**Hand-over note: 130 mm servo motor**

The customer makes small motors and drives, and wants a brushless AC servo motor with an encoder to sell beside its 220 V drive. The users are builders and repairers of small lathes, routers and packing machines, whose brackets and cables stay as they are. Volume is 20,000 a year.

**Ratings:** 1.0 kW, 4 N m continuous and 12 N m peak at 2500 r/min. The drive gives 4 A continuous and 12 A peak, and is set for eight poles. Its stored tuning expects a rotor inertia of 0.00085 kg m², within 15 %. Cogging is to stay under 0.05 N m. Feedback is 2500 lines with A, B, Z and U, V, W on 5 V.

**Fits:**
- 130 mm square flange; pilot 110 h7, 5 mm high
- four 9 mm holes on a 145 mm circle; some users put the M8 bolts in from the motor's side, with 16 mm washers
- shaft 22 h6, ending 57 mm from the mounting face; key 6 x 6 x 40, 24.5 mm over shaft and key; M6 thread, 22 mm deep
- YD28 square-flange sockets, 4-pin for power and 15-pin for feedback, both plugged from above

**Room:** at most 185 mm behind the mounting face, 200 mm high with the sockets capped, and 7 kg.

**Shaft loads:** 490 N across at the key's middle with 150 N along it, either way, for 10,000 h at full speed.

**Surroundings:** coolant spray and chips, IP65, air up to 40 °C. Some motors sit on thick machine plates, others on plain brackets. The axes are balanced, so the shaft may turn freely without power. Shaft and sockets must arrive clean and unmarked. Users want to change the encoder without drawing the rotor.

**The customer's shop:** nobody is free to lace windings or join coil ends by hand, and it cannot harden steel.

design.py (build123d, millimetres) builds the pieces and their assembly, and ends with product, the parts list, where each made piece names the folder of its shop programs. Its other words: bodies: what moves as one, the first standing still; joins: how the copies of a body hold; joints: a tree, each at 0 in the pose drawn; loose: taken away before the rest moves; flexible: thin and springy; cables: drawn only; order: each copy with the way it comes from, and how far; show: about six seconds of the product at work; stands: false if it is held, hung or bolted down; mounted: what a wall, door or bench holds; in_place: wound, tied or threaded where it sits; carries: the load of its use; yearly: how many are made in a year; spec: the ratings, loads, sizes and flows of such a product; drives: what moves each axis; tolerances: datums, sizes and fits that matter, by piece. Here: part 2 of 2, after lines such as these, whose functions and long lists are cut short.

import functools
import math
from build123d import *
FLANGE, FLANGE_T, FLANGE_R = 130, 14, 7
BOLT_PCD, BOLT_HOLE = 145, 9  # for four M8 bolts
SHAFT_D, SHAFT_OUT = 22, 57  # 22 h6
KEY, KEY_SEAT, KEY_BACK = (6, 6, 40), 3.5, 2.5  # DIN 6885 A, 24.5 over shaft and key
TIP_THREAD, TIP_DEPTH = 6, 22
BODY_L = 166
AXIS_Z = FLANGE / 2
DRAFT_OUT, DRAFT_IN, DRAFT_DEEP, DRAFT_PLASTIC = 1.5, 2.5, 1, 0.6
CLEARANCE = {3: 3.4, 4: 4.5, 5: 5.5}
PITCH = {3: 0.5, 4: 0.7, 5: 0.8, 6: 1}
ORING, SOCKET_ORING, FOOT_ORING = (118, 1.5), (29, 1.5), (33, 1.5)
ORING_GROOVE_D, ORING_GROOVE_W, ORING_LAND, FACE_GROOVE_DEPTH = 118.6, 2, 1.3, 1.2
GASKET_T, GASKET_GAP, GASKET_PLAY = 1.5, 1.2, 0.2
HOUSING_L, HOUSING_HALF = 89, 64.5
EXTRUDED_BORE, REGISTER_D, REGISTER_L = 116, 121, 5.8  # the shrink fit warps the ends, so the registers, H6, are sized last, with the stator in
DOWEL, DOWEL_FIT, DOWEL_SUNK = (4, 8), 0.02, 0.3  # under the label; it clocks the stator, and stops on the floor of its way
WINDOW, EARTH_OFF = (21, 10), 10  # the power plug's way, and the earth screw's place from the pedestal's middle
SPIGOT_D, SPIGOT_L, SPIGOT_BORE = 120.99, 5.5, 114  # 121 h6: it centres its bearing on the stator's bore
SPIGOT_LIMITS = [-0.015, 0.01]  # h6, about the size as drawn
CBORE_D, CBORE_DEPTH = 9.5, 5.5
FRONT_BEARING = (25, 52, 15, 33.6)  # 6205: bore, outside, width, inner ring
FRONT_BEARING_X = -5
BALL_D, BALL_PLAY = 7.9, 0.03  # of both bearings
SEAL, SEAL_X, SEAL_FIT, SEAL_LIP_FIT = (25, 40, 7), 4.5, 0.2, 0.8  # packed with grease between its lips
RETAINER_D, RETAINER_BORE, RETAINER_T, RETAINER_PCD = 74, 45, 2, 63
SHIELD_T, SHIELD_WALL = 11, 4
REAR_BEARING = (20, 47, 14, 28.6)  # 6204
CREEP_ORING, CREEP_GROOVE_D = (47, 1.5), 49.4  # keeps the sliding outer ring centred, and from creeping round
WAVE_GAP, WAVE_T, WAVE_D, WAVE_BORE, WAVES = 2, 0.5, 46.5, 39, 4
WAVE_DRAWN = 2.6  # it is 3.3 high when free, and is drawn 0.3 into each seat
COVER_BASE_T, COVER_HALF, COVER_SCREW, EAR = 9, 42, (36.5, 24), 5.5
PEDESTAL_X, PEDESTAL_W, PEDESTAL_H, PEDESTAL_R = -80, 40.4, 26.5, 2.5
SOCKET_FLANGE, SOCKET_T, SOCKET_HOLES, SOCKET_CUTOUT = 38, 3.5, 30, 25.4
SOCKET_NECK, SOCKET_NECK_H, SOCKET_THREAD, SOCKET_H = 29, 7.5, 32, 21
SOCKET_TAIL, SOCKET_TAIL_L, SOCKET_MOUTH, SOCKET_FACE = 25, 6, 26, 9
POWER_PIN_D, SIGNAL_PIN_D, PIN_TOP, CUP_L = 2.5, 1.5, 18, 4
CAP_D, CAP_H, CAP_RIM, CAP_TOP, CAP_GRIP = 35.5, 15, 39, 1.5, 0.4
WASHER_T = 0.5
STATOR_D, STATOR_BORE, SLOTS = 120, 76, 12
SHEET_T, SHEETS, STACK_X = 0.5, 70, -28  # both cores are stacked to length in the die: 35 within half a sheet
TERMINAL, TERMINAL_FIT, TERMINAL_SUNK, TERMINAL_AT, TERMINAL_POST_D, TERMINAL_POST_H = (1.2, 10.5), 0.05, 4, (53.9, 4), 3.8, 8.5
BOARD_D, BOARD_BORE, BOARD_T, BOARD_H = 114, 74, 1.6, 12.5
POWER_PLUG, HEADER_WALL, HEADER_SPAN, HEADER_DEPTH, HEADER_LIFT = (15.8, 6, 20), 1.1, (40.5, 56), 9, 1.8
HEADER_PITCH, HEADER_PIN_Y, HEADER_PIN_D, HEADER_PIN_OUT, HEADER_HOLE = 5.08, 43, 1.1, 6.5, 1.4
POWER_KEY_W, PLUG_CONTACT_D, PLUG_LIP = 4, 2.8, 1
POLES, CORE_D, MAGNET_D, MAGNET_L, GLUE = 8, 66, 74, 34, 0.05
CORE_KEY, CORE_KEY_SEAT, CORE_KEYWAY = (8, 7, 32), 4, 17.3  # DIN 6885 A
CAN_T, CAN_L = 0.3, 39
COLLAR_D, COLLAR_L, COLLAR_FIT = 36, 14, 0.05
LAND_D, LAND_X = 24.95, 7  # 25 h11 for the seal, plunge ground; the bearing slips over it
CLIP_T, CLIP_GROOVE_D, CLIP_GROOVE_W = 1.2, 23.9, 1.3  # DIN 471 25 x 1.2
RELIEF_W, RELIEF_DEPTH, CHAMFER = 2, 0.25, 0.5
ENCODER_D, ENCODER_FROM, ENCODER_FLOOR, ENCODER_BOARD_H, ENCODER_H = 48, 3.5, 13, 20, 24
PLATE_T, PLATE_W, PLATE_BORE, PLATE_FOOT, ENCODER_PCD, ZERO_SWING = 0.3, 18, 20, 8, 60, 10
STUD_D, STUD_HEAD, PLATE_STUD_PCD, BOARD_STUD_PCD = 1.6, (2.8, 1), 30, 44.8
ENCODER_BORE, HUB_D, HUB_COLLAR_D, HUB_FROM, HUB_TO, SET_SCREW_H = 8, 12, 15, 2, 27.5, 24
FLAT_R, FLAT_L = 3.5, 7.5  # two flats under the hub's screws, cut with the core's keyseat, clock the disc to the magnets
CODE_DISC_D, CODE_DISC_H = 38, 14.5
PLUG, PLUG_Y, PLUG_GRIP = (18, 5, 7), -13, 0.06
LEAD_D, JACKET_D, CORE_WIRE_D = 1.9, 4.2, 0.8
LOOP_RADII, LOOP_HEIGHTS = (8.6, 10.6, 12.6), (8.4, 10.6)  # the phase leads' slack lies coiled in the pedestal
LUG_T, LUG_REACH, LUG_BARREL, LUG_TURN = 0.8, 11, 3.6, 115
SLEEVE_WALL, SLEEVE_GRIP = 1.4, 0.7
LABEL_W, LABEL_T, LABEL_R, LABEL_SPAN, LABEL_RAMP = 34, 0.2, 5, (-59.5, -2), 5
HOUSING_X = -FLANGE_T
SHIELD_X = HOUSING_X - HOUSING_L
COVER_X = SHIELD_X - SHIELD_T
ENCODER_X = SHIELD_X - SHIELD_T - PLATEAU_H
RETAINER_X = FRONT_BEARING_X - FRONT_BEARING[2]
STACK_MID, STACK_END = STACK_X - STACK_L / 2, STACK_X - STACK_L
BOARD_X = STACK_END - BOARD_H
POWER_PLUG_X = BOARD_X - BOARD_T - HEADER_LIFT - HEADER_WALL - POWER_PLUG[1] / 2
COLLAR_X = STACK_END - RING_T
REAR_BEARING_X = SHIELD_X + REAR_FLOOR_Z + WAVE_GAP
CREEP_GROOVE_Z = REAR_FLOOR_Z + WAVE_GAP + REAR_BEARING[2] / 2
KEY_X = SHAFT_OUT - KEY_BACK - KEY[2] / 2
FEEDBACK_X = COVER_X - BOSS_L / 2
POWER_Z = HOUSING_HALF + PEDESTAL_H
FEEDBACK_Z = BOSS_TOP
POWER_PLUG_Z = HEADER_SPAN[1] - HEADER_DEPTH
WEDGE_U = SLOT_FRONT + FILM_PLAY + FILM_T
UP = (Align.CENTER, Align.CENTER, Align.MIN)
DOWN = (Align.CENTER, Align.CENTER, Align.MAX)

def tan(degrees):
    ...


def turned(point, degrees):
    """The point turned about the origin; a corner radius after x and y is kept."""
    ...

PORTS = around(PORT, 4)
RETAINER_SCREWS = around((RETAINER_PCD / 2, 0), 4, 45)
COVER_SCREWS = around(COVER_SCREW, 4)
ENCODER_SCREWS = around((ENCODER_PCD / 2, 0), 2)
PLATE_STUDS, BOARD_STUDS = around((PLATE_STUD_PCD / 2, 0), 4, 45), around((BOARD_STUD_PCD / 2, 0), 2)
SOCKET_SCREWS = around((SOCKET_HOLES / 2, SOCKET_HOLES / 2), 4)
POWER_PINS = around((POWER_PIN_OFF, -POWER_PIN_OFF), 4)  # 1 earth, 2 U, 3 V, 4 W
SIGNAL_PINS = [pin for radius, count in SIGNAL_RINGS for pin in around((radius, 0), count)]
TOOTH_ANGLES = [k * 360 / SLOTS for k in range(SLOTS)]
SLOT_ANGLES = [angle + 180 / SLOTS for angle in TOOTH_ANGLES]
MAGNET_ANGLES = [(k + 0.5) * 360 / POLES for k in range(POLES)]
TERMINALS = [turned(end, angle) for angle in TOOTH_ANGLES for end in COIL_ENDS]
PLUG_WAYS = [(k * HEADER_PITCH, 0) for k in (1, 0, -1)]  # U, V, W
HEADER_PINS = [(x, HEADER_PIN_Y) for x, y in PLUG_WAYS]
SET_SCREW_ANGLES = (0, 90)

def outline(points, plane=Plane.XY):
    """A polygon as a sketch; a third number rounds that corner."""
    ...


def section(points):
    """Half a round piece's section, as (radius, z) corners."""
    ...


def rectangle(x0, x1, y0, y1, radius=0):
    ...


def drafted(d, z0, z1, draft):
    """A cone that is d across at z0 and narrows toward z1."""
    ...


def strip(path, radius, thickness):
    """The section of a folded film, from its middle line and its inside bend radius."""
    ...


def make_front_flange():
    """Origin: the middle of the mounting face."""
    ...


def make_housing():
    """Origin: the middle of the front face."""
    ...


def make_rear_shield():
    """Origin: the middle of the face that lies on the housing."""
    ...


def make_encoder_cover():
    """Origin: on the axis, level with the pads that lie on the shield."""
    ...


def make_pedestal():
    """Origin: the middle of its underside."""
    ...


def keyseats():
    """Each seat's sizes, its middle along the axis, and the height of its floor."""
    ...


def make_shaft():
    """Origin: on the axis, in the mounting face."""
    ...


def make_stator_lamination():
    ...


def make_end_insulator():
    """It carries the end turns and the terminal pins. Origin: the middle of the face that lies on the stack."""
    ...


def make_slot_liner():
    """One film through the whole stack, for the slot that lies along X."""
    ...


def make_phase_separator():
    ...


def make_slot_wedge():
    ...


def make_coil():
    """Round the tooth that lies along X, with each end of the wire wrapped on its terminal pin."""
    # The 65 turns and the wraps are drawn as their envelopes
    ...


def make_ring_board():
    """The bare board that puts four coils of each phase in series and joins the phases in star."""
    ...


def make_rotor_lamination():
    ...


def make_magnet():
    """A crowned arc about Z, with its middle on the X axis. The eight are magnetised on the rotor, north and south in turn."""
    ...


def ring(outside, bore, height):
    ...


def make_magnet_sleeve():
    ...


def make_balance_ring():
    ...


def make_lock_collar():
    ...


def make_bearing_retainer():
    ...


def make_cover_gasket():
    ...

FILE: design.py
def make_dust_cap():
    """Origin: the middle of the inside face that lies on the receptacle's rim."""
    skirt, inside = CAP_H - CAP_TOP, (SOCKET_THREAD - CAP_GRIP) / 2
    lean = skirt * tan(DRAFT_DEEP)
    with BuildPart() as cap:
        revolve(section([(0, 0), (inside, 0), (inside + lean, -skirt), (CAP_D / 2 - lean, -skirt, 0.6), (CAP_D / 2, 0, 0.5), (CAP_RIM / 2, 0),
                         (CAP_RIM / 2 - 0.1, CAP_TOP, 1), (0, CAP_TOP)]), Axis.Z)
    return cap.part


def make_shaft_sleeve():
    """The soft transport sleeve, with a channel for the key, and closed over the shaft's tip. Origin: the middle of its mouth."""
    length, channel = SHAFT_OUT - LAND_X, SHAFT_OUT - KEY_BACK - LAND_X
    lean = tan(DRAFT_PLASTIC)
    bore = SHAFT_D - SLEEVE_GRIP + 2 * length * lean
    half, top = KEY[0] / 2 + 0.1 + channel * lean, SHAFT_D / 2 - KEY_SEAT + KEY[1] + channel * lean
    with BuildPart() as sleeve:
        add(drafted(bore + 2 * SLEEVE_WALL, 0, length + SLEEVE_WALL, DRAFT_PLASTIC))
        extrude(outline(rectangle(-half - SLEEVE_WALL, half + SLEEVE_WALL, 0, top + SLEEVE_WALL, 2)), channel + SLEEVE_WALL, taper=DRAFT_PLASTIC)
        add(drafted(bore, 0, length, DRAFT_PLASTIC), mode=Mode.SUBTRACT)
        extrude(outline(rectangle(-half, half, 0, top)), channel, taper=DRAFT_PLASTIC, mode=Mode.SUBTRACT)
    return sleeve.part


def label_path():
    """The film's middle line, along the axis and up from the housing's top: it ramps onto the flange."""
    step, mid = FLANGE / 2 - HOUSING_HALF, LABEL_T / 2
    return [(LABEL_SPAN[0], mid), (HOUSING_X - LABEL_RAMP, mid), (HOUSING_X, step + mid + 0.02),
            (LABEL_SPAN[1], step + mid - (LABEL_SPAN[1] - HOUSING_X) * tan(DRAFT_OUT))]


def make_rating_label():
    with BuildPart() as label:
        extrude(strip(label_path(), LABEL_R, LABEL_T), LABEL_W / 2, both=True)
    return label.part


# Bought parts

def make_receptacle(pins, pin_d):
    """Origin: the middle of the flange's underside."""
    # The zinc shell and its insulating insert are one body, and the coupling thread is plain
    with BuildPart() as shell:
        with BuildSketch():
            RectangleRounded(SOCKET_FLANGE, SOCKET_FLANGE, 3)
            with Locations(*SOCKET_SCREWS):
                Circle(CLEARANCE[3] / 2, mode=Mode.SUBTRACT)
        extrude(amount=SOCKET_T)
        revolve(section([(0, -SOCKET_TAIL_L), (SOCKET_TAIL / 2 - CHAMFER, -SOCKET_TAIL_L), (SOCKET_TAIL / 2, CHAMFER - SOCKET_TAIL_L), (SOCKET_TAIL / 2, SOCKET_T),
                         (SOCKET_NECK / 2, SOCKET_T), (SOCKET_NECK / 2, SOCKET_NECK_H), (SOCKET_THREAD / 2, SOCKET_NECK_H + 1), (SOCKET_THREAD / 2, SOCKET_H - 1),
                         (SOCKET_THREAD / 2 - 1, SOCKET_H), (SOCKET_MOUTH / 2, SOCKET_H), (SOCKET_MOUTH / 2, SOCKET_FACE), (0, SOCKET_FACE)]), Axis.Z)
        with Locations((SOCKET_MOUTH / 2, 0, SOCKET_FACE)):  # the plug's key
            Box(3, 2.5, SOCKET_H - SOCKET_FACE - 1, align=UP)
        with Locations(*pins):
            Hole(pin_d / 2)
    return shell.part


def make_contact(d):
    """A pin, where it stands in the receptacle: the insert lies between its solder cup and its collar."""
    end, r, collar = -SOCKET_TAIL_L - CUP_L, d / 2, d / 2 + 0.5
    with BuildPart() as pin:
        revolve(section([(0, end), (collar, end), (collar, -SOCKET_TAIL_L), (r, -SOCKET_TAIL_L), (r, SOCKET_FACE), (collar, SOCKET_FACE),
                         (collar, SOCKET_FACE + 1), (r, SOCKET_FACE + 1), (r, PIN_TOP, d / 3), (0, PIN_TOP)]), Axis.Z)
    return pin.part


def make_terminal_pin():
    with BuildPart() as pin:
        Cylinder(TERMINAL[0] / 2, TERMINAL[1], align=UP)
        chamfer(pin.edges().filter_by(GeomType.CIRCLE), 0.3)
    return pin.part


def power_plug_face(grip=0):
    """The plug's outline with its key, which faces away from the board; a socket that grips the plug leaves the key free."""
    with BuildSketch() as face:
        Rectangle(POWER_PLUG[0] - grip, POWER_PLUG[1] - grip)
        with Locations((0, -POWER_PLUG[1] / 2)):
            Rectangle(POWER_KEY_W + 2 * grip, 2 * (HEADER_WALL + grip))
    return face.sketch


def make_header_pin():
    """The middle one. Origin, as for the header: on the axis, in the board's rear face."""
    level = POWER_PLUG_X - BOARD_X + BOARD_T
    with BuildPart() as pin:
        with BuildLine(Plane.YZ):
            FilletPolyline((HEADER_PIN_Y, BOARD_T + 0.8), (HEADER_PIN_Y, level), (POWER_PLUG_Z + HEADER_PIN_OUT, level), radius=1.5)
        with BuildSketch(Plane.XY.offset(BOARD_T + 0.8)):
            with Locations((0, HEADER_PIN_Y)):
                Circle(HEADER_PIN_D / 2)
        sweep()
    return pin.part


def make_power_header():
    """It stands toward -Z, and its mouth looks along +Y."""
    half, height = POWER_PLUG[0] / 2 + HEADER_WALL, HEADER_LIFT + POWER_PLUG[1] + 2 * HEADER_WALL
    mouth = Plane((0, HEADER_SPAN[1], POWER_PLUG_X - BOARD_X + BOARD_T), x_dir=(-1, 0, 0), z_dir=(0, 1, 0))
    pin = make_header_pin()
    with BuildPart() as header:
        extrude(outline(rectangle(-half, half, *HEADER_SPAN), Plane.XY.offset(-HEADER_LIFT)), HEADER_LIFT - height)
        extrude(outline(rectangle(-half, half, HEADER_SPAN[0], POWER_PLUG_Z)), -HEADER_LIFT)
        extrude(mouth * power_plug_face(PLUG_GRIP), -HEADER_DEPTH, mode=Mode.SUBTRACT)
        with Locations(*PLUG_WAYS):
            add(pin, mode=Mode.SUBTRACT)
    return header.part


def make_plug_contact():
    """A socket for the header's pin, with a crimp barrel for the lead. Origin: level with the plug's nose."""
    bore, r, barrel, tail, floor = HEADER_PIN_D / 2, PLUG_CONTACT_D / 2, LEAD_D / 2, POWER_PLUG[2], HEADER_PIN_OUT + 1
    with BuildPart() as contact:
        revolve(section([(bore, PLUG_LIP), (r, PLUG_LIP), (r, tail / 2), (barrel, tail / 2), (barrel, tail), (0, tail), (0, floor), (bore, floor)]), Axis.Z)
    return contact.part


def make_power_plug():
    """Origin: the middle of its nose."""
    contact = make_plug_contact()
    with BuildPart() as plug:
        extrude(power_plug_face(), POWER_PLUG[2])
        chamfer(plug.edges().group_by(Axis.Z)[0], 0.4)
        with Locations(*PLUG_WAYS):
            add(contact, mode=Mode.SUBTRACT)
            Cylinder(HEADER_HOLE / 2, POWER_PLUG[2], align=UP, mode=Mode.SUBTRACT)
    return plug.part


def make_encoder_spring_plate():
    """Origin, as for the encoder's other parts: on the axis, in the face that its feet are screwed to; the encoder stands toward -Z."""
    # The etched slots that let it yield sideways as well as along the axis are left undrawn
    under, top, leg, reach = PLATE_T / 2 - ENCODER_FROM, -PLATE_T / 2, ENCODER_D / 2 + 1.5, ENCODER_PCD + PLATE_FOOT
    path = [(-reach / 2, top), (-leg, top), (-leg, under), (leg, under), (leg, top), (reach / 2, top)]
    with BuildPart() as plate:
        extrude(Plane.XZ * strip(path, 0.5, PLATE_T), PLATE_W / 2, both=True)
        Cylinder(reach / 2, ENCODER_FROM, align=DOWN, mode=Mode.INTERSECT)
        with BuildSketch(Plane.XY.offset(-ENCODER_FROM)):
            Circle(ENCODER_D / 2 - 4)
        extrude(amount=PLATE_T)
        Hole(PLATE_BORE / 2)
        with Locations(*PLATE_STUDS):
            Hole(STUD_D / 2)
        with BuildSketch():  # curved slots, to trim the zero
            for angle in (0, 180):
                with BuildLine(mode=Mode.PRIVATE) as arc:
                    CenterArc((0, 0), ENCODER_PCD / 2, angle - ZERO_SWING, 2 * ZERO_SWING)
                SlotArc(arc.wire(), 3.2)
        extrude(amount=-PLATE_T, mode=Mode.SUBTRACT)
    return plate.part


def stud(grip):
    """A stud whose head is spun over a sheet of that thickness."""
    with BuildPart() as part:
        Cylinder(STUD_D / 2, grip, align=UP)
        with Locations((0, 0, grip)):
            Cylinder(STUD_HEAD[0] / 2, STUD_HEAD[1], align=UP)
    return part.part


def make_encoder_base():
    """Studs hold its spring plate and its board."""
    # The two ball bearings and the lamp in its floor are left undrawn
    bore, rim, top = HUB_D / 2 + 0.1, ENCODER_D / 2, BOARD_T - ENCODER_BOARD_H
    with BuildPart() as base:
        revolve(section([(bore, -ENCODER_FROM), (rim, -ENCODER_FROM, 1), (rim, top), (rim - 3, top), (rim - 3, -ENCODER_FLOOR), (bore, -ENCODER_FLOOR)]), Axis.Z)
        with Locations(*[(x, y, -ENCODER_FROM) for x, y in PLATE_STUDS]):
            add(stud(PLATE_T))
        with Locations(*[Location((x, y, top), (180, 0, 0)) for x, y in BOARD_STUDS]):
            add(stud(BOARD_T))
    return base.part


def make_encoder_board():
    """With the optical array, two line drivers and the lead's socket."""
    under = BOARD_T - ENCODER_BOARD_H
    with BuildPart() as board:
        with BuildSketch(Plane.XY.offset(under)):
            Circle(ENCODER_D / 2)
            Circle(HUB_D / 2 + 0.5, mode=Mode.SUBTRACT)
            with Locations(*BOARD_STUDS):
                Circle(STUD_D / 2, mode=Mode.SUBTRACT)
        extrude(amount=-BOARD_T)
        with Locations((0, CODE_DISC_D / 2 - 3.5, under)):
            Box(9, 6, -under - CODE_DISC_H - 1.5, align=UP)
        with Locations((-9, 14, -ENCODER_BOARD_H), (9, 14, -ENCODER_BOARD_H)):
            Box(10, 4, 1.6, align=DOWN)
        with Locations((0, PLUG_Y, -ENCODER_BOARD_H)):
            Box(PLUG[0] + 1.6, PLUG[1] + 1.6, ENCODER_H - ENCODER_BOARD_H, align=DOWN)
            Box(PLUG[0] - PLUG_GRIP, PLUG[1] - PLUG_GRIP, ENCODER_H - ENCODER_BOARD_H, align=DOWN, mode=Mode.SUBTRACT)
        with Locations((0, PLUG_Y + PLUG[1] / 2, -ENCODER_BOARD_H)):
            Box(4, 2, ENCODER_H - ENCODER_BOARD_H, align=DOWN, mode=Mode.SUBTRACT)
    return board.part


def make_encoder_plug():
    with BuildPart() as plug:
        Box(*PLUG, align=DOWN)
        with Locations((0, PLUG[1] / 2, 0)):
            Box(3.8, 1.6, PLUG[2], align=DOWN)
    return plug.part


def set_screw_place(angle):
    """Where a hub screw's top lies, on the encoder; its tip bears on the shaft's flat."""
    return Plane((*turned((FLAT_R + 4, 0), angle), -SET_SCREW_H), z_dir=(*turned((1, 0), angle), 0)).location


def make_encoder_hub():
    """With the code disc, whose zero lies at a fixed angle to the screws. Its front end stops on the shaft's shoulder."""
    bore, r, collar = ENCODER_BORE / 2, HUB_D / 2, -ENCODER_BOARD_H - 0.5
    with BuildPart() as hub:
        revolve(section([(bore + 0.3, -HUB_FROM), (r, -HUB_FROM), (r, -CODE_DISC_H), (CODE_DISC_D / 2, -CODE_DISC_H), (CODE_DISC_D / 2, -CODE_DISC_H - 1),
                         (r, -CODE_DISC_H - 1), (r, collar), (HUB_COLLAR_D / 2, collar), (HUB_COLLAR_D / 2, -HUB_TO), (bore, -HUB_TO), (bore, -HUB_FROM - 0.3)]), Axis.Z)
        with Locations(*map(set_screw_place, SET_SCREW_ANGLES)):
            Cylinder(3 / 2, 5, align=DOWN, mode=Mode.SUBTRACT)
    return hub.part


def ball_track(bearing, play=0):
    """The room that a deep-groove bearing's balls sweep."""
    with BuildPart() as track:
        with Locations((0, 0, bearing[2] / 2)):
            Torus((bearing[0] + bearing[1]) / 4, BALL_D / 2 + play)
    return track.part


def make_inner_ring(bearing):
    with BuildPart() as inner:
        add(ring(bearing[3], bearing[0], bearing[2]))
        add(ball_track(bearing, BALL_PLAY), mode=Mode.SUBTRACT)
    return inner.part


def make_outer_ring(bearing):
    # The balls, cage and seals are drawn with it as one body
    with BuildPart() as outer:
        add([ring(bearing[1], bearing[3] + 0.5, bearing[2]), ball_track(bearing)])
        chamfer(outer.edges().filter_by(GeomType.CIRCLE).group_by(SortBy.RADIUS)[-1], 0.3)
    return outer.part


def make_shaft_seal():
    """Its open side is at z = 0."""
    lip, outside, width = (SEAL[0] - SEAL_LIP_FIT) / 2, (SEAL[1] + SEAL_FIT) / 2, SEAL[2]
    with BuildPart() as seal:
        revolve(section([(outside - 1.6, 0), (outside - 0.4, 0), (outside, 0.8), (outside, width), (lip + 0.2, width), (lip + 0.2, width - 0.8),
                         (lip + 1.3, width - 2.5), (lip, 2), (lip + 1, 0.8), (lip + 3, 0.8), (lip + 3, width - 1.6), (outside - 1.6, width - 1.6)]), Axis.Z)
    return seal.part


def make_o_ring(size):
    with BuildPart() as o_ring:
        Torus(sum(size) / 2, size[1] / 2)
    return o_ring.part


def make_dowel():
    with BuildPart() as dowel:
        Cylinder(DOWEL[0] / 2, DOWEL[1], align=UP)
        chamfer(dowel.edges().filter_by(GeomType.CIRCLE), 0.4)
    return dowel.part


def make_circlip():
    with BuildPart() as clip:
        with BuildSketch():
            with Locations((0, -0.7)):
                Circle(CLIP_GROOVE_D / 2 + 2.3)
            with Locations((-3.2, CLIP_GROOVE_D / 2 + 1.7), (3.2, CLIP_GROOVE_D / 2 + 1.7)):
                Circle(2.3)
                Circle(1, mode=Mode.SUBTRACT)
            Circle(CLIP_GROOVE_D / 2, mode=Mode.SUBTRACT)
            Rectangle(2, CLIP_GROOVE_D, align=(Align.CENTER, Align.MIN), mode=Mode.SUBTRACT)
        extrude(amount=CLIP_T)
    return clip.part


def make_wave_washer():
    """About z = 0."""
    rise = (WAVE_DRAWN - WAVE_T) / 2
    rims = [Edge.make_spline([(*turned((d / 2, 0), a), rise * math.sin(math.radians(WAVES * a)) - WAVE_T / 2) for a in range(0, 360, 10)], periodic=True)
            for d in (WAVE_BORE, WAVE_D)]
    with BuildPart() as washer:
        add(Solid.extrude(Face.make_surface_from_curves(*rims), (0, 0, WAVE_T)))
    return washer.part


def make_key(key):
    with BuildPart() as part:
        with BuildSketch():
            SlotOverall(key[2], key[0])
        extrude(amount=key[1])
        chamfer(part.edges().group_by(Axis.Z)[0] + part.edges().group_by(Axis.Z)[-1], 0.3)
    return part.part


def make_earth_lug():
    with BuildPart() as lug:
        with BuildSketch():
            Circle(4)
            Rectangle(LUG_REACH - 4, LUG_BARREL - 1, align=(Align.MIN, Align.CENTER))
            Circle(4.3 / 2, mode=Mode.SUBTRACT)
        extrude(amount=LUG_T)
        with BuildSketch(Plane.YZ.offset(LUG_REACH)):
            with Locations((0, LUG_BARREL / 2 + 0.1)):
                Circle(LUG_BARREL / 2)
        extrude(amount=-5.5)
    return lug.part


def make_screw(d, length, head_d, head_h, key=0, domed=True):
    """Origin: under the head. With a key size it has a hexagon socket, else a cross recess."""
    head = [(head_d / 2, head_h, 0.75 * head_h)] if domed else [(head_d / 2, 0.9 * head_h), (head_d / 2 - 0.08 * d, head_h)]
    with BuildPart() as screw:
        revolve(section([(0, -length), (0.38 * d, -length), (d / 2, 0.12 * d - length), (d / 2, 0), (head_d / 2, 0), *head, (0, head_h)]), Axis.Z)
        with BuildSketch(Plane.XY.offset(head_h)):
            if key:
                RegularPolygon(key / 2, 6, major_radius=False)
            else:
                Rectangle(d, 0.22 * d)
                Rectangle(0.22 * d, d)
        extrude(amount=-0.55 * head_h, mode=Mode.SUBTRACT)
    return screw.part


def make_set_screw(d, length):
    with BuildPart() as screw:
        Cylinder(d / 2, length, align=DOWN)
        chamfer(screw.edges().group_by(Axis.Z)[0], 0.12 * d)
        with BuildSketch():
            RegularPolygon(d / 4, 6, major_radius=False)
        extrude(amount=-d / 2, mode=Mode.SUBTRACT)
    return screw.part


def along(x, turn=0, at=(0, 0)):
    """A place on the shaft's axis, with the piece's Z toward the tip."""
    return Plane((0, 0, AXIS_Z), x_dir=(0, 1, 0), z_dir=(1, 0, 0)).location * Location((*at, x), (0, 0, turn))


def backward(x, at=(0, 0)):
    return along(x, 0, at) * Rot(0, 180, 0)


def on_top(x, height, at=(0, 0), turn=0):
    """An upright place, at a height over the shaft's axis."""
    return Location((x + at[0], at[1], AXIS_Z + height), (0, 0, turn))


if __name__ == "__main__":
    stator_sheet, rotor_sheet, insulator = make_stator_lamination(), make_rotor_lamination(), make_end_insulator()
    liner, separator, wedge = make_slot_liner(), make_phase_separator(), make_slot_wedge()
    coil, terminal_pin, magnet = make_coil(), make_terminal_pin(), make_magnet()
    balance_ring, o_ring, socket_o_ring, cap = make_balance_ring(), make_o_ring(ORING), make_o_ring(SOCKET_ORING), make_dust_cap()
    power_pin, signal_pin = make_contact(POWER_PIN_D), make_contact(SIGNAL_PIN_D)
    header_pin, plug_contact = make_header_pin(), make_plug_contact()
    shield_screw, retainer_screw = make_screw(5, 20, 8.5, 5, 4, domed=False), make_screw(4, 8, 7.6, 2.2, 2.5)
    cover_screw, encoder_screw = make_screw(4, 16, 8, 3.1), make_screw(3, 6, 5.6, 2.4)
    long_screw, short_screw = make_screw(3, 35, 5.6, 2.4), make_screw(3, 8, 5.6, 2.4)
    set_screw, washer = make_set_screw(3, 4), ring(7, 3.2, WASHER_T)  # spring washers are drawn flat
    squeeze, o_ring_in = (GASKET_T - GASKET_GAP) / 2, ORING_LAND + ORING_GROOVE_W / 2
    assembly = Compound(children=[
        along(HOUSING_X) * make_housing(),  # Housing-1
        along(0) * make_front_flange(),  # Front flange-1
        along(SHIELD_X) * make_rear_shield(),  # Rear shield-1
        along(COVER_X) * make_encoder_cover(),  # Encoder cover-1
        on_top(PEDESTAL_X, HOUSING_HALF) * make_pedestal(),  # Pedestal-1
        on_top(STACK_MID, HOUSING_HALF - DOWEL_SUNK - DOWEL[1]) * make_dowel(),  # Stator dowel-1
        *[along(STACK_END + k * SHEET_T) * stator_sheet for k in range(SHEETS)],  # Stator lamination
        along(STACK_X) * insulator,  # End insulator-1
        backward(STACK_END) * insulator,  # End insulator-2
        *[along(STACK_MID, angle) * liner for angle in SLOT_ANGLES],  # Slot liner
        *[along(STACK_MID, angle) * separator for angle in SLOT_ANGLES],  # Phase separator
        *[along(STACK_MID, angle) * Location((WEDGE_U, 0, 0), (0, 90, 0)) * wedge for angle in SLOT_ANGLES],  # Slot wedge
        *[along(STACK_MID, angle) * coil for angle in TOOTH_ANGLES],  # Coil
        *[backward(STACK_END - TERMINAL_POST_H + TERMINAL_SUNK, at) * terminal_pin for at in TERMINALS],  # Terminal pin
        backward(BOARD_X) * make_ring_board(),  # Ring board-1
        along(BOARD_X - BOARD_T) * make_power_header(),  # Power header-1
        *[along(BOARD_X - BOARD_T, 0, at) * header_pin for at in PLUG_WAYS],  # Header pin
        on_top(POWER_PLUG_X, POWER_PLUG_Z, turn=-90) * make_power_plug(),  # Power plug-1
        *[on_top(POWER_PLUG_X, POWER_PLUG_Z, turned(at, 90)) * plug_contact for at in PLUG_WAYS],  # Plug contact
        along(0) * make_shaft(),  # Shaft-1
        on_top(KEY_X, keyseats()[0][2]) * make_key(KEY),  # Shaft key-1
        on_top(STACK_MID, keyseats()[1][2]) * make_key(CORE_KEY),  # Core key-1
        *[along(STACK_X - (k + 1) * SHEET_T) * rotor_sheet for k in range(SHEETS)],  # Rotor lamination
        *[along(x) * balance_ring for x in (STACK_X, COLLAR_X)],  # Balance ring
        along(COLLAR_X - COLLAR_L) * make_lock_collar(),  # Lock collar-1
        *[along(STACK_MID, angle) * magnet for angle in MAGNET_ANGLES],  # Magnet
        along(STACK_MID - CAN_L / 2) * make_magnet_sleeve(),  # Magnet sleeve-1
        along(RETAINER_X) * make_inner_ring(FRONT_BEARING),  # Front bearing inner ring-1
        along(RETAINER_X) * make_outer_ring(FRONT_BEARING),  # Front bearing outer ring-1
        along(REAR_BEARING_X) * make_inner_ring(REAR_BEARING),  # Rear bearing inner ring-1
        along(REAR_BEARING_X) * make_outer_ring(REAR_BEARING),  # Rear bearing outer ring-1
        along(RETAINER_X - RETAINER_T) * make_bearing_retainer(),  # Bearing retainer-1
        *[backward(RETAINER_X - RETAINER_T, at) * retainer_screw for at in RETAINER_SCREWS],  # Retainer screw
        along(FRONT_BEARING_X) * make_circlip(),  # Circlip-1
        along(SEAL_X - SEAL[2]) * make_shaft_seal(),  # Shaft seal-1
        along(REAR_BEARING_X - WAVE_GAP / 2) * make_wave_washer(),  # Wave washer-1
        along(SHIELD_X + CREEP_GROOVE_Z) * make_o_ring(CREEP_ORING),  # Bearing O-ring-1
        *[along(x) * o_ring for x in (HOUSING_X - o_ring_in, SHIELD_X + o_ring_in)],  # O-ring
        *[along(-CBORE_DEPTH, 0, at) * shield_screw for at in PORTS],  # Shield screw
        *[backward(SHIELD_X - SHIELD_T + CBORE_DEPTH, at) * shield_screw for at in PORTS],  # Shield screw
        along(ENCODER_X) * make_encoder_spring_plate(),  # Encoder spring plate-1
        along(ENCODER_X) * make_encoder_base(),  # Encoder base-1
        along(ENCODER_X) * make_encoder_board(),  # Encoder board-1
        along(ENCODER_X) * make_encoder_hub(),  # Encoder hub-1
        *[along(ENCODER_X) * set_screw_place(angle) * set_screw for angle in SET_SCREW_ANGLES],  # Hub screw
        *[backward(ENCODER_X - PLATE_T - WASHER_T, at) * encoder_screw for at in ENCODER_SCREWS],  # Encoder screw
        along(ENCODER_X - ENCODER_BOARD_H, 0, (0, PLUG_Y)) * make_encoder_plug(),  # Encoder plug-1
        along(COVER_X - GASKET_GAP - squeeze) * make_cover_gasket(),  # Cover gasket-1
        *[backward(COVER_X - COVER_BASE_T, at) * cover_screw for at in COVER_SCREWS],  # Cover screw
        on_top(PEDESTAL_X + EARTH_OFF, HOUSING_HALF, turn=LUG_TURN) * make_earth_lug(),  # Earth lug-1
        on_top(PEDESTAL_X + EARTH_OFF, HOUSING_HALF + LUG_T) * ring(9, 4.3, WASHER_T),  # Earth washer-1
        on_top(PEDESTAL_X + EARTH_OFF, HOUSING_HALF + LUG_T + WASHER_T) * make_screw(4, 6, 8, 3.1),  # Earth screw-1
        on_top(PEDESTAL_X, HOUSING_HALF - FACE_GROOVE_DEPTH / 2) * make_o_ring(FOOT_ORING),  # Pedestal O-ring-1
        *[on_top(x, z - FACE_GROOVE_DEPTH / 2) * socket_o_ring for x, z in ((PEDESTAL_X, POWER_Z), (FEEDBACK_X, FEEDBACK_Z))],  # Receptacle O-ring
        on_top(PEDESTAL_X, POWER_Z) * make_receptacle(POWER_PINS, POWER_PIN_D),  # Power receptacle-1
        *[on_top(PEDESTAL_X, POWER_Z, at) * power_pin for at in POWER_PINS],  # Power contact
        on_top(FEEDBACK_X, FEEDBACK_Z) * make_receptacle(SIGNAL_PINS, SIGNAL_PIN_D),  # Feedback receptacle-1
        *[on_top(FEEDBACK_X, FEEDBACK_Z, at) * signal_pin for at in SIGNAL_PINS],  # Feedback contact
        *[on_top(x, z + SOCKET_T, at) * washer for x, z in ((PEDESTAL_X, POWER_Z), (FEEDBACK_X, FEEDBACK_Z)) for at in SOCKET_SCREWS],  # Spring washer
        *[backward(ENCODER_X - PLATE_T, at) * washer for at in ENCODER_SCREWS],  # Spring washer
        *[on_top(PEDESTAL_X, POWER_Z + SOCKET_T + WASHER_T, at) * long_screw for at in SOCKET_SCREWS],  # Pedestal screw
        *[on_top(FEEDBACK_X, FEEDBACK_Z + SOCKET_T + WASHER_T, at) * short_screw for at in SOCKET_SCREWS],  # Receptacle screw
        *[on_top(x, z + SOCKET_H) * cap for x, z in ((PEDESTAL_X, POWER_Z), (FEEDBACK_X, FEEDBACK_Z))],  # Dust cap
        along(LAND_X) * make_shaft_sleeve(),  # Shaft sleeve-1
        on_top(0, HOUSING_HALF) * Rot(90, 0, 0) * make_rating_label(),  # Rating label-1
    ])


def copies(name, last, first=1):
    return [f"{name}-{k}" for k in range(first, last + 1)]


def made(name, material, finish, **more):
    return {name: {"folder": name.lower().replace(" ", "_"), "material": material, "finish": finish, **more}}


def put(names, way, travel):
    return {"put": [names] if isinstance(names, str) else names, "from": list(way), "travel": travel}


def radial(angle):
    return (0, *turned((1, 0), angle))


def point(x, y, height):
    return [x, y, AXIS_Z + height]


def cup(x, height, pin):
    """The end of a lead in a receptacle's solder cup."""
    return ["frame", point(x + pin[0], pin[1], height - SOCKET_TAIL_L - CUP_L), [0, 0, 1]]


def phase_lead(way, pin, radius, colour):
    """From its way in the power plug to its solder cup, in a coil that lets the pedestal be lifted off the plug."""
    start = (POWER_PLUG_X - PEDESTAL_X, way[0])
    first, last = (math.degrees(math.atan2(y, x)) % 360 for x, y in (start, pin))
    coil = [(first + 55 + part * (last + 360 - first - 110), LOOP_HEIGHTS[0] + part * (LOOP_HEIGHTS[1] - LOOP_HEIGHTS[0])) for part in (0, 1 / 3, 2 / 3, 1)]
    return {"d": LEAD_D, "finish": f"{colour} plastic", "through": [
        ["frame", point(POWER_PLUG_X, way[0], POWER_PLUG_Z + POWER_PLUG[2]), [0, 0, 1]],
        *[in_pedestal(radius, angle, height) for angle, height in coil],
        cup(PEDESTAL_X, POWER_Z, pin)]}

def in_pedestal(radius, angle, height):
    """A point of a lead that runs round inside the pedestal."""
    x, y = turned((radius, 0), angle)
    return ["frame", point(PEDESTAL_X + x, y, HOUSING_HALF + height), [*turned((0, 1), angle), 0.05]]


def encoder_core(pin, colour):
    """From the end of the lead's jacket to its solder cup."""
    return {"d": CORE_WIRE_D, "finish": f"{colour} plastic", "through": [
        ["frame", point(JACKET_END[0] + pin[0] / 6, JACKET_END[1] + pin[1] / 6, JACKET_END[2]), JACKET_WAY], cup(FEEDBACK_X, FEEDBACK_Z, pin)]}


def with_washer(screw, washer, way=(0, 0, -1)):
    """A screw with its captive washer, built aside."""
    return {"group": screw, "steps": [{"put": [screw]}, put(washer, way, 40)]}


FRONT, REAR, ABOVE, BELOW = (1, 0, 0), (-1, 0, 0), (0, 0, 1), (0, 0, -1)
ENCODER = "incremental encoder, 48 mm, 8 mm hollow shaft in its own bearings, spring plate, 2500 lines, A B Z and 8-pole U V W, line driver, 5 V 120 mA"
HEADER = "keyed right-angle board header, 3 ways at 5.08 mm, 400 V 16 A, 150 C"
CRIMP_PLUG = "keyed crimp plug with locking ramp, 3 ways at 5.08 mm, 400 V 16 A, 150 C"
POWER_SOCKET = "YD28 square-flange receptacle, 4 pins, 500 V 25 A"
FEEDBACK_SOCKET = "YD28 square-flange receptacle, 15 pins, 250 V 5 A"
STATOR_SHEETS, ROTOR_SHEETS = copies("Stator lamination", SHEETS), copies("Rotor lamination", SHEETS)
LINERS, SEPARATORS, WEDGES, COILS = (copies(name, SLOTS) for name in ("Slot liner", "Phase separator", "Slot wedge", "Coil"))
TERMINAL_PINS = copies("Terminal pin", len(TERMINALS))
LUG_END = turned((LUG_REACH, 0), LUG_TURN)
JACKET_END, JACKET_WAY = (FEEDBACK_X - 7, -4, FEEDBACK_Z - 29), [0.55, 0.4, 0.7]
CORE_COLOURS = ("grey", "red", "black", *("white", "green", "yellow") * 2, *("blue", "grey", "#e8a0b4") * 2)  # pins 1 to 15

product = {
    "name": "130 mm flange AC servo motor",
    "yearly": 20000,
    "pieces": {
        **made("Housing", "aluminium 6063-T6", "black paint"),
        **made("Front flange", "aluminium A380", "black paint"),  # pilot and mounting face are masked, and stay bright
        **made("Rear shield", "aluminium A380", "black paint"),
        **made("Encoder cover", "aluminium A380", "black paint"),
        **made("Pedestal", "aluminium A380", "black paint"),
        **made("Shaft", "steel C45", "steel"),
        **made("Stator lamination", "electrical steel M400-50A", "steel"),
        **made("Rotor lamination", "electrical steel M400-50A", "steel"),
        **made("End insulator", "PPS-GF40", "#e6dcc0 plastic"),
        **made("Slot liner", "PET", "white plastic", flexible=True),
        **made("Phase separator", "PET", "white plastic", flexible=True),
        **made("Slot wedge", "PET", "white plastic", flexible=True),
        **made("Ring board", "FR4", "green plastic"),
        **made("Balance ring", "aluminium 5052-H32", "aluminium"),
        **made("Lock collar", "steel C45", "blackened steel"),
        **made("Magnet sleeve", "stainless steel 304", "stainless steel"),
        **made("Bearing retainer", "steel DC01", "zinc steel"),
        **made("Cover gasket", "rubber NBR", "black rubber"),
        **made("Dust cap", "TPE", "black plastic"),
        **made("Shaft sleeve", "TPE", "#b4b7b2 plastic"),
        **made("Rating label", "PET", "#d8d8d8 plastic", flexible=True),
        "Coil": {"bought": "enamelled copper winding wire 0.71 mm, class H, 65 turns, 220 V 4 A", "material": "copper", "finish": "copper", "grams": 28},
        # Its knurl cuts its own seat in the insulator's post, and is drawn plain
        "Terminal pin": {"bought": "tinned brass solder pin 1.2 x 10.5, with a knurled foot", "material": "brass", "finish": "tin", "grams": 0.1},
        "Power header": {"bought": HEADER, "material": "PPS-GF40", "finish": "black plastic", "grams": 2},
        "Header pin": {"bought": HEADER, "material": "brass", "finish": "tin", "grams": 0.15},
        "Power plug": {"bought": CRIMP_PLUG, "material": "PPS-GF40", "finish": "white plastic", "grams": 2},
        "Plug contact": {"bought": CRIMP_PLUG, "material": "phosphor bronze", "finish": "tin", "grams": 0.5},
        "Magnet": {"bought": "NdFeB arc magnet N38SH, 74 x 66.1 x 34, 37.5 degrees, crown R20, parallel oriented, nickel plated",
                   "material": "steel", "finish": "nickel", "grams": 20},
        "Shaft key": {"bought": "parallel key DIN 6885 A 6x6x40", "material": "steel C45", "finish": "steel", "grams": 11},
        "Core key": {"bought": "parallel key DIN 6885 A 8x7x32", "material": "steel C45", "finish": "steel", "grams": 13},
        # Both bearings have rubber seals, and grease for life
        "Front bearing inner ring": {"bought": "BEARING 6205"},
        "Front bearing outer ring": {"bought": "BEARING 6205"},
        "Rear bearing inner ring": {"bought": "BEARING 6204"},
        "Rear bearing outer ring": {"bought": "BEARING 6204"},
        "Circlip": {"bought": "circlip DIN 471 25x1.2", "material": "spring steel", "finish": "blackened steel", "grams": 2, "flexible": True},
        "Shaft seal": {"bought": "rotary shaft lip seal TC 25x40x7", "material": "rubber NBR", "finish": "black rubber", "grams": 8},
        "Wave washer": {"bought": "wave spring washer 39x46.5x0.5 for a 47 mm bearing, 4 waves, 180 N at 2 mm", "material": "spring steel",
                        "finish": "blackened steel", "grams": 2, "flexible": True},
        "O-ring": {"bought": "ORING 118x1.5"},
        "Pedestal O-ring": {"bought": "ORING 33x1.5"},
        "Receptacle O-ring": {"bought": "ORING 29x1.5"},
        "Bearing O-ring": {"bought": "ORING 47x1.5"},
        "Stator dowel": {"bought": "ISO2338 4x8"},
        "Encoder spring plate": {"bought": ENCODER, "material": "stainless spring steel 301", "finish": "stainless steel", "grams": 3.5, "flexible": True},
        "Encoder base": {"bought": ENCODER, "material": "aluminium", "finish": "aluminium", "grams": 55},
        "Encoder board": {"bought": ENCODER, "material": "FR4", "finish": "green plastic", "grams": 12},
        "Encoder hub": {"bought": ENCODER, "material": "brass", "finish": "brass", "grams": 20, "threads": [
            {"male": False, "d": 3, "pitch": PITCH[3], "from": [*turned((HUB_COLLAR_D / 2, 0), angle), -SET_SCREW_H],
             "to": [*turned((ENCODER_BORE / 2, 0), angle), -SET_SCREW_H]} for angle in SET_SCREW_ANGLES]},
        "Encoder plug": {"bought": "keyed wire-to-board plug, 2 x 8 ways at 2 mm, on the encoder's lead", "material": "PA6", "finish": "white plastic", "grams": 1},
        "Power receptacle": {"bought": POWER_SOCKET, "material": "zinc", "finish": "black paint", "grams": 48},
        "Power contact": {"bought": POWER_SOCKET, "material": "brass", "finish": "brass", "grams": 1.3},
        "Feedback receptacle": {"bought": FEEDBACK_SOCKET, "material": "zinc", "finish": "black paint", "grams": 48},
        "Feedback contact": {"bought": FEEDBACK_SOCKET, "material": "brass", "finish": "brass", "grams": 0.5},
        "Earth lug": {"bought": "crimp ring terminal M4, 1 mm2", "material": "copper", "finish": "tin", "grams": 0.8},
        "Earth washer": {"bought": "DIN137 M4"},
        "Earth screw": {"bought": "ISO7045 M4x6"},
        # Screws that have no spring washer are set with thread locker
        "Shield screw": {"bought": "ISO4762 M5x20"},
        "Retainer screw": {"bought": "ISO7380 M4x8"},
        "Cover screw": {"bought": "ISO7045 M4x16", "finish": "zinc steel"},
        "Pedestal screw": {"bought": "ISO7045 M3x35", "finish": "zinc steel"},
        "Receptacle screw": {"bought": "ISO7045 M3x8", "finish": "zinc steel"},
        "Encoder screw": {"bought": "ISO7045 M3x6"},
        "Hub screw": {"bought": "ISO4026 M3x4"},
        "Spring washer": {"bought": "DIN137 M3", "finish": "zinc steel"},
    },
    "bodies": {
        "frame": ["Housing-1"],
        "rotor": ["Shaft-1", "Shaft key-1", "Core key-1", *ROTOR_SHEETS, *copies("Balance ring", 2), "Lock collar-1", *copies("Magnet", POLES),
                  "Magnet sleeve-1", "Front bearing inner ring-1", "Rear bearing inner ring-1", "Circlip-1", "Encoder hub-1", *copies("Hub screw", 2)],
        "sleeve": ["Shaft sleeve-1"],
        "power cap": ["Dust cap-1"],
        "feedback cap": ["Dust cap-2"],
    },
    "joins": [
        *[[sheet, behind, "weld"] for sheet, behind in zip(STATOR_SHEETS[1:], STATOR_SHEETS)],  # by laser, down the four notches
        *[[sheet, "Housing-1", "press"] for sheet in STATOR_SHEETS],  # shrunk in
        ["Stator dowel-1", "Housing-1", "press"],
        ["End insulator-1", STATOR_SHEETS[-1], "glue"],
        ["End insulator-2", STATOR_SHEETS[0], "glue"],
        *[[liner, coil, "glue"] for liner, coil in zip(LINERS, COILS)],
        *[[wedge, liner, "glue"] for wedge, liner in zip(WEDGES, LINERS)],
        *[[separator, coil, "glue"] for separator, coil in zip(SEPARATORS, COILS)],
        *[[coil, "End insulator-1", "glue"] for coil in COILS],
        ["Ring board-1", "End insulator-2", "glue"],
        *[[pin, "End insulator-2", "press"] for pin in TERMINAL_PINS],
        # Every soldered joint of the motor, the receptacles' cups too, is made with tin-silver-copper alloy SAC305
        *[[pin, COILS[k // 2], "solder"] for k, pin in enumerate(TERMINAL_PINS)],
        *[[pin, "Ring board-1", "solder"] for pin in TERMINAL_PINS],
        *[[pin, "Ring board-1", "solder"] for pin in copies("Header pin", 3)],
        ["Power plug-1", "Power header-1", "press"],  # its contacts and its locking ramp hold it
        ["Shaft key-1", "Shaft-1", "press"],
        ["Core key-1", "Shaft-1", "press"],
        ["Lock collar-1", "Shaft-1", "press"],
        *[[sheet, before, "press"] for sheet, before in zip(ROTOR_SHEETS[1:], ROTOR_SHEETS)],  # peg in pit
        *[[sheet, "Shaft-1", "glue"] for sheet in ROTOR_SHEETS],  # retaining compound keeps the key from working when the torque reverses
        *[[magnet, ROTOR_SHEETS[SHEETS // 2], "glue"] for magnet in copies("Magnet", POLES)],  # bonded along the whole stack
        *[["Magnet sleeve-1", magnet, "glue"] for magnet in copies("Magnet", POLES)],
        ["Front bearing inner ring-1", "Shaft-1", "press"],
        ["Rear bearing inner ring-1", "Shaft-1", "press"],
        ["Circlip-1", "Shaft-1", "snap"],
        ["Shaft seal-1", "Front flange-1", "press"],
        ["Encoder plug-1", "Encoder board-1", "press"],  # its contacts and a friction ramp hold it, and it pulls out by hand
        ["Rating label-1", "Housing-1", "glue"],
    ],
    "joints": [
        {"name": "shaft", "type": "hinge", "on": "frame", "moves": "rotor", "at": point(0, 0, 0), "axis": FRONT},
        {"name": "sleeve", "type": "slide", "on": "rotor", "moves": "sleeve", "at": point(LAND_X, 0, 0), "axis": FRONT, "range": [0, 60], "loose": True},
        {"name": "power cap", "type": "slide", "on": "frame", "moves": "power cap", "at": point(PEDESTAL_X, 0, POWER_Z + SOCKET_H), "axis": ABOVE,
         "range": [0, 25], "loose": True},
        {"name": "feedback cap", "type": "slide", "on": "frame", "moves": "feedback cap", "at": point(FEEDBACK_X, 0, FEEDBACK_Z + SOCKET_H), "axis": ABOVE,
         "range": [0, 25], "loose": True},
    ],
    "drives": [{"joint": "shaft", "by": ["Coil-1", "Magnet-1"], "rated": 4, "peak": 12, "speed": 15000, "brake": False}],
    # Power: the drive's three phases, 220 V, 4 A rated and 12 A peak, on pins 2 to 4 of the power receptacle; three 1 mm2 leads
    #   and a keyed plug reach the ring board's header, which feeds the twelve coils in star. Pin 1 is earth, led to a screw of its own on the housing;
    #   shields, pedestal, cover and receptacles are screwed down on bare metal, and share it.
    # Feedback: the drive's 5 V, 120 mA, on pins 2 and 3 of the feedback receptacle; the encoder's lead carries them, the screen
    #   (pin 1) and the pairs A, B, Z, U, V and W (pins 4 to 15) to the drive's encoder input.
    # There is no brake, fan or stop button: the drive, in its own cabinet, holds the fuses and the overload trip, and cuts the phases.
    # Every solder cup is sleeved
    "cables": [
        *[phase_lead(*lead) for lead in zip(HEADER_PINS, POWER_PINS[1:], LOOP_RADII, ("red", "white", "blue"))],
        {"d": LEAD_D, "finish": "#7cb518 plastic", "through": [  # earth, in a loop round the plug
            ["frame", point(PEDESTAL_X + EARTH_OFF + LUG_END[0], LUG_END[1], HOUSING_HALF + LUG_BARREL / 2), [*turned((1, 0), LUG_TURN), 0]],
            *[in_pedestal(*spot) for spot in ((13, 110, 2), (12.5, 180, 2.5), (12, 250, 4))],
            cup(PEDESTAL_X, POWER_Z, POWER_PINS[0])]},
        {"d": JACKET_D, "finish": "grey plastic", "through": [  # the encoder's lead, slack behind the encoder
            ["frame", point(ENCODER_X - ENCODER_BOARD_H - PLUG[2], 0, PLUG_Y), [-1, 0, 0]],
            ["frame", point(ENCODER_X - 43, -14.5, -8), [-0.15, -0.85, 0.5]],
            ["frame", point(ENCODER_X - 38.5, -22.5, 13.5), [0.45, 0.35, 0.85]],
            ["frame", point(*JACKET_END), JACKET_WAY]]},
        *[encoder_core(*core) for core in zip(SIGNAL_PINS, CORE_COLOURS)],
    ],
    "order": [
        {"group": "stator", "steps": [
            {"put": STATOR_SHEETS[:1]},
            *[put(sheet, FRONT, 10) for sheet in STATOR_SHEETS[1:]],  # in the die
            put("End insulator-1", FRONT, 15),
            put("End insulator-2", REAR, 15),
            put(TERMINAL_PINS, REAR, 15),
            put(LINERS, FRONT, 60),
            {"put": COILS, "in_place": "wound"},
            put(WEDGES, FRONT, 60),
            put(SEPARATORS, FRONT, 65),
            put("Ring board-1", REAR, 15),
            put(["Power header-1", *copies("Header pin", 3)], REAR, 15)]},
        {"group": "core", "steps": [{"put": ROTOR_SHEETS[:1]}, *[put(sheet, REAR, 10) for sheet in ROTOR_SHEETS[1:]]]},  # in the die
        {"group": "rotor", "steps": [
            {"put": ["Shaft-1"]},
            put("Balance ring-1", REAR, 125),
            put("Core key-1", ABOVE, 15),
            put("@core", REAR, 125),
            put("Balance ring-2", REAR, 90),
            put("Lock collar-1", REAR, 85),
            *[put(magnet, radial(angle), 15) for magnet, angle in zip(copies("Magnet", POLES), MAGNET_ANGLES)],
            put("Magnet sleeve-1", REAR, 125),
            put(["Rear bearing inner ring-1", "Rear bearing outer ring-1"], REAR, 55)]},
        {"group": "front", "steps": [
            {"put": ["Front flange-1"]},
            put(["Front bearing inner ring-1", "Front bearing outer ring-1"], REAR, 25),
            put("Bearing retainer-1", REAR, 15),
            put(copies("Retainer screw", 4), REAR, 15),
            put("O-ring-1", REAR, 15),
            put("@rotor", REAR, 90),
            put("Circlip-1", FRONT, 70)]},
        {"group": "rear", "steps": [
            {"put": ["Rear shield-1"]},
            put("O-ring-2", FRONT, 15),
            put("Wave washer-1", FRONT, 25),
            put("Bearing O-ring-1", FRONT, 20)]},
        {"put": ["Housing-1"]},
        put("@stator", FRONT, 85),  # on a keyed mandrel, into the housing at 150 C
        put("Stator dowel-1", ABOVE, 15),  # once cold, the housing's end faces and registers are finished true to the stator's bore
        put("@front", FRONT, 140),  # on a guide, since the magnets pull sideways
        put(copies("Shield screw", 4), FRONT, 30),
        put("@rear", REAR, 60),
        put(copies("Shield screw", 8, 5), REAR, 30),
        put(["Power plug-1", *copies("Plug contact", 3)], ABOVE, 25),  # plug and lug come crimped on the receptacle's leads, which pass through the pedestal
        put("Earth lug-1", ABOVE, 15),
        with_washer("Earth screw-1", "Earth washer-1"),
        put("@Earth screw-1", ABOVE, 15),
        {"group": "pedestal", "steps": [{"put": ["Pedestal-1"]}, put("Pedestal O-ring-1", BELOW, 15), put("Receptacle O-ring-1", ABOVE, 15)]},
        put("@pedestal", ABOVE, 15),
        put(["Power receptacle-1", *copies("Power contact", 4)], ABOVE, 20),
        *map(with_washer, copies("Pedestal screw", 4), copies("Spring washer", 4)),
        *[put(f"@{screw}", ABOVE, 55) for screw in copies("Pedestal screw", 4)],
        put(["Encoder spring plate-1", "Encoder base-1", "Encoder board-1", "Encoder hub-1"], REAR, 35),
        *[put(screw, radial(angle), 25) for screw, angle in zip(copies("Hub screw", 2), SET_SCREW_ANGLES)],  # onto the flats
        *map(with_washer, copies("Encoder screw", 2), copies("Spring washer", 10, 9), [FRONT] * 2),
        *[put(f"@{screw}", REAR, 40) for screw in copies("Encoder screw", 2)],  # with the rotor locked by direct current from U to V, and the zero trimmed
        *map(with_washer, copies("Receptacle screw", 4), copies("Spring washer", 8, 5)),
        {"group": "cover", "steps": [  # the receptacle comes with the encoder's lead soldered on
            {"put": ["Encoder cover-1"]},
            put("Receptacle O-ring-2", ABOVE, 15),
            put(["Feedback receptacle-1", *copies("Feedback contact", len(SIGNAL_PINS))], ABOVE, 20),
            *[put(f"@{screw}", ABOVE, 30) for screw in copies("Receptacle screw", 4)],
            put("Cover gasket-1", FRONT, 15)]},
        put("Encoder plug-1", REAR, 15),
        put("@cover", REAR, 35),
        put(copies("Cover screw", 4), REAR, 65),
        put("Shaft seal-1", FRONT, 65),
        put("Shaft key-1", ABOVE, 15),
        put("Rating label-1", ABOVE, 15),
        put("Shaft sleeve-1", FRONT, 60),
        put(copies("Dust cap", 2), ABOVE, 25),
    ],
    "show": [
        {"move": {"sleeve": 60, "power cap": 25, "feedback cap": 25}, "seconds": 1},
        {"move": {"shaft": 90}, "seconds": 0.7},
        {"move": {"shaft": -180}, "seconds": 0.9},
        {"move": {"shaft": 1440}, "seconds": 3.4, "steady": True},
    ],
    "tolerances": {
        "Housing": {"features": [{"at": [REGISTER_D / 2, 0, z], "size": "H6", "position": 0.03} for z in (-REGISTER_L / 2, REGISTER_L / 2 - HOUSING_L)]},
        **{shield: {"features": [{"at": [SPIGOT_D / 2, 0, face + way * (start + ORING_LAND / 2)], "size": SPIGOT_LIMITS}
                                 for start in (0, ORING_LAND + ORING_GROOVE_W)]}  # the lands on both sides of the O-ring
           for shield, face, way in (("Front flange", -FLANGE_T, -1), ("Rear shield", 0, 1))},
    },
    "stands": False,
    "mounted": ["Front flange-1"],
    "carries": [{"on": ["Shaft-1"], "newtons": 490}],
    "spec": {
        "size": [BODY_L + SHAFT_OUT + SLEEVE_WALL, FLANGE, None], "grams": 6200, "volts": 220, "watts": 1000, "ip": 65,
        "mates": [["Front flange-1", f"PCD {BOLT_PCD}"], ["Shaft-1", f"M{TIP_THREAD}"]],
        "loads": [{"joint": "shaft", "newton_metres": 12}, {"on": "Shaft-1", "newtons": 150, "way": REAR, "at": point(SHAFT_OUT, 0, 0)}],
    },
}
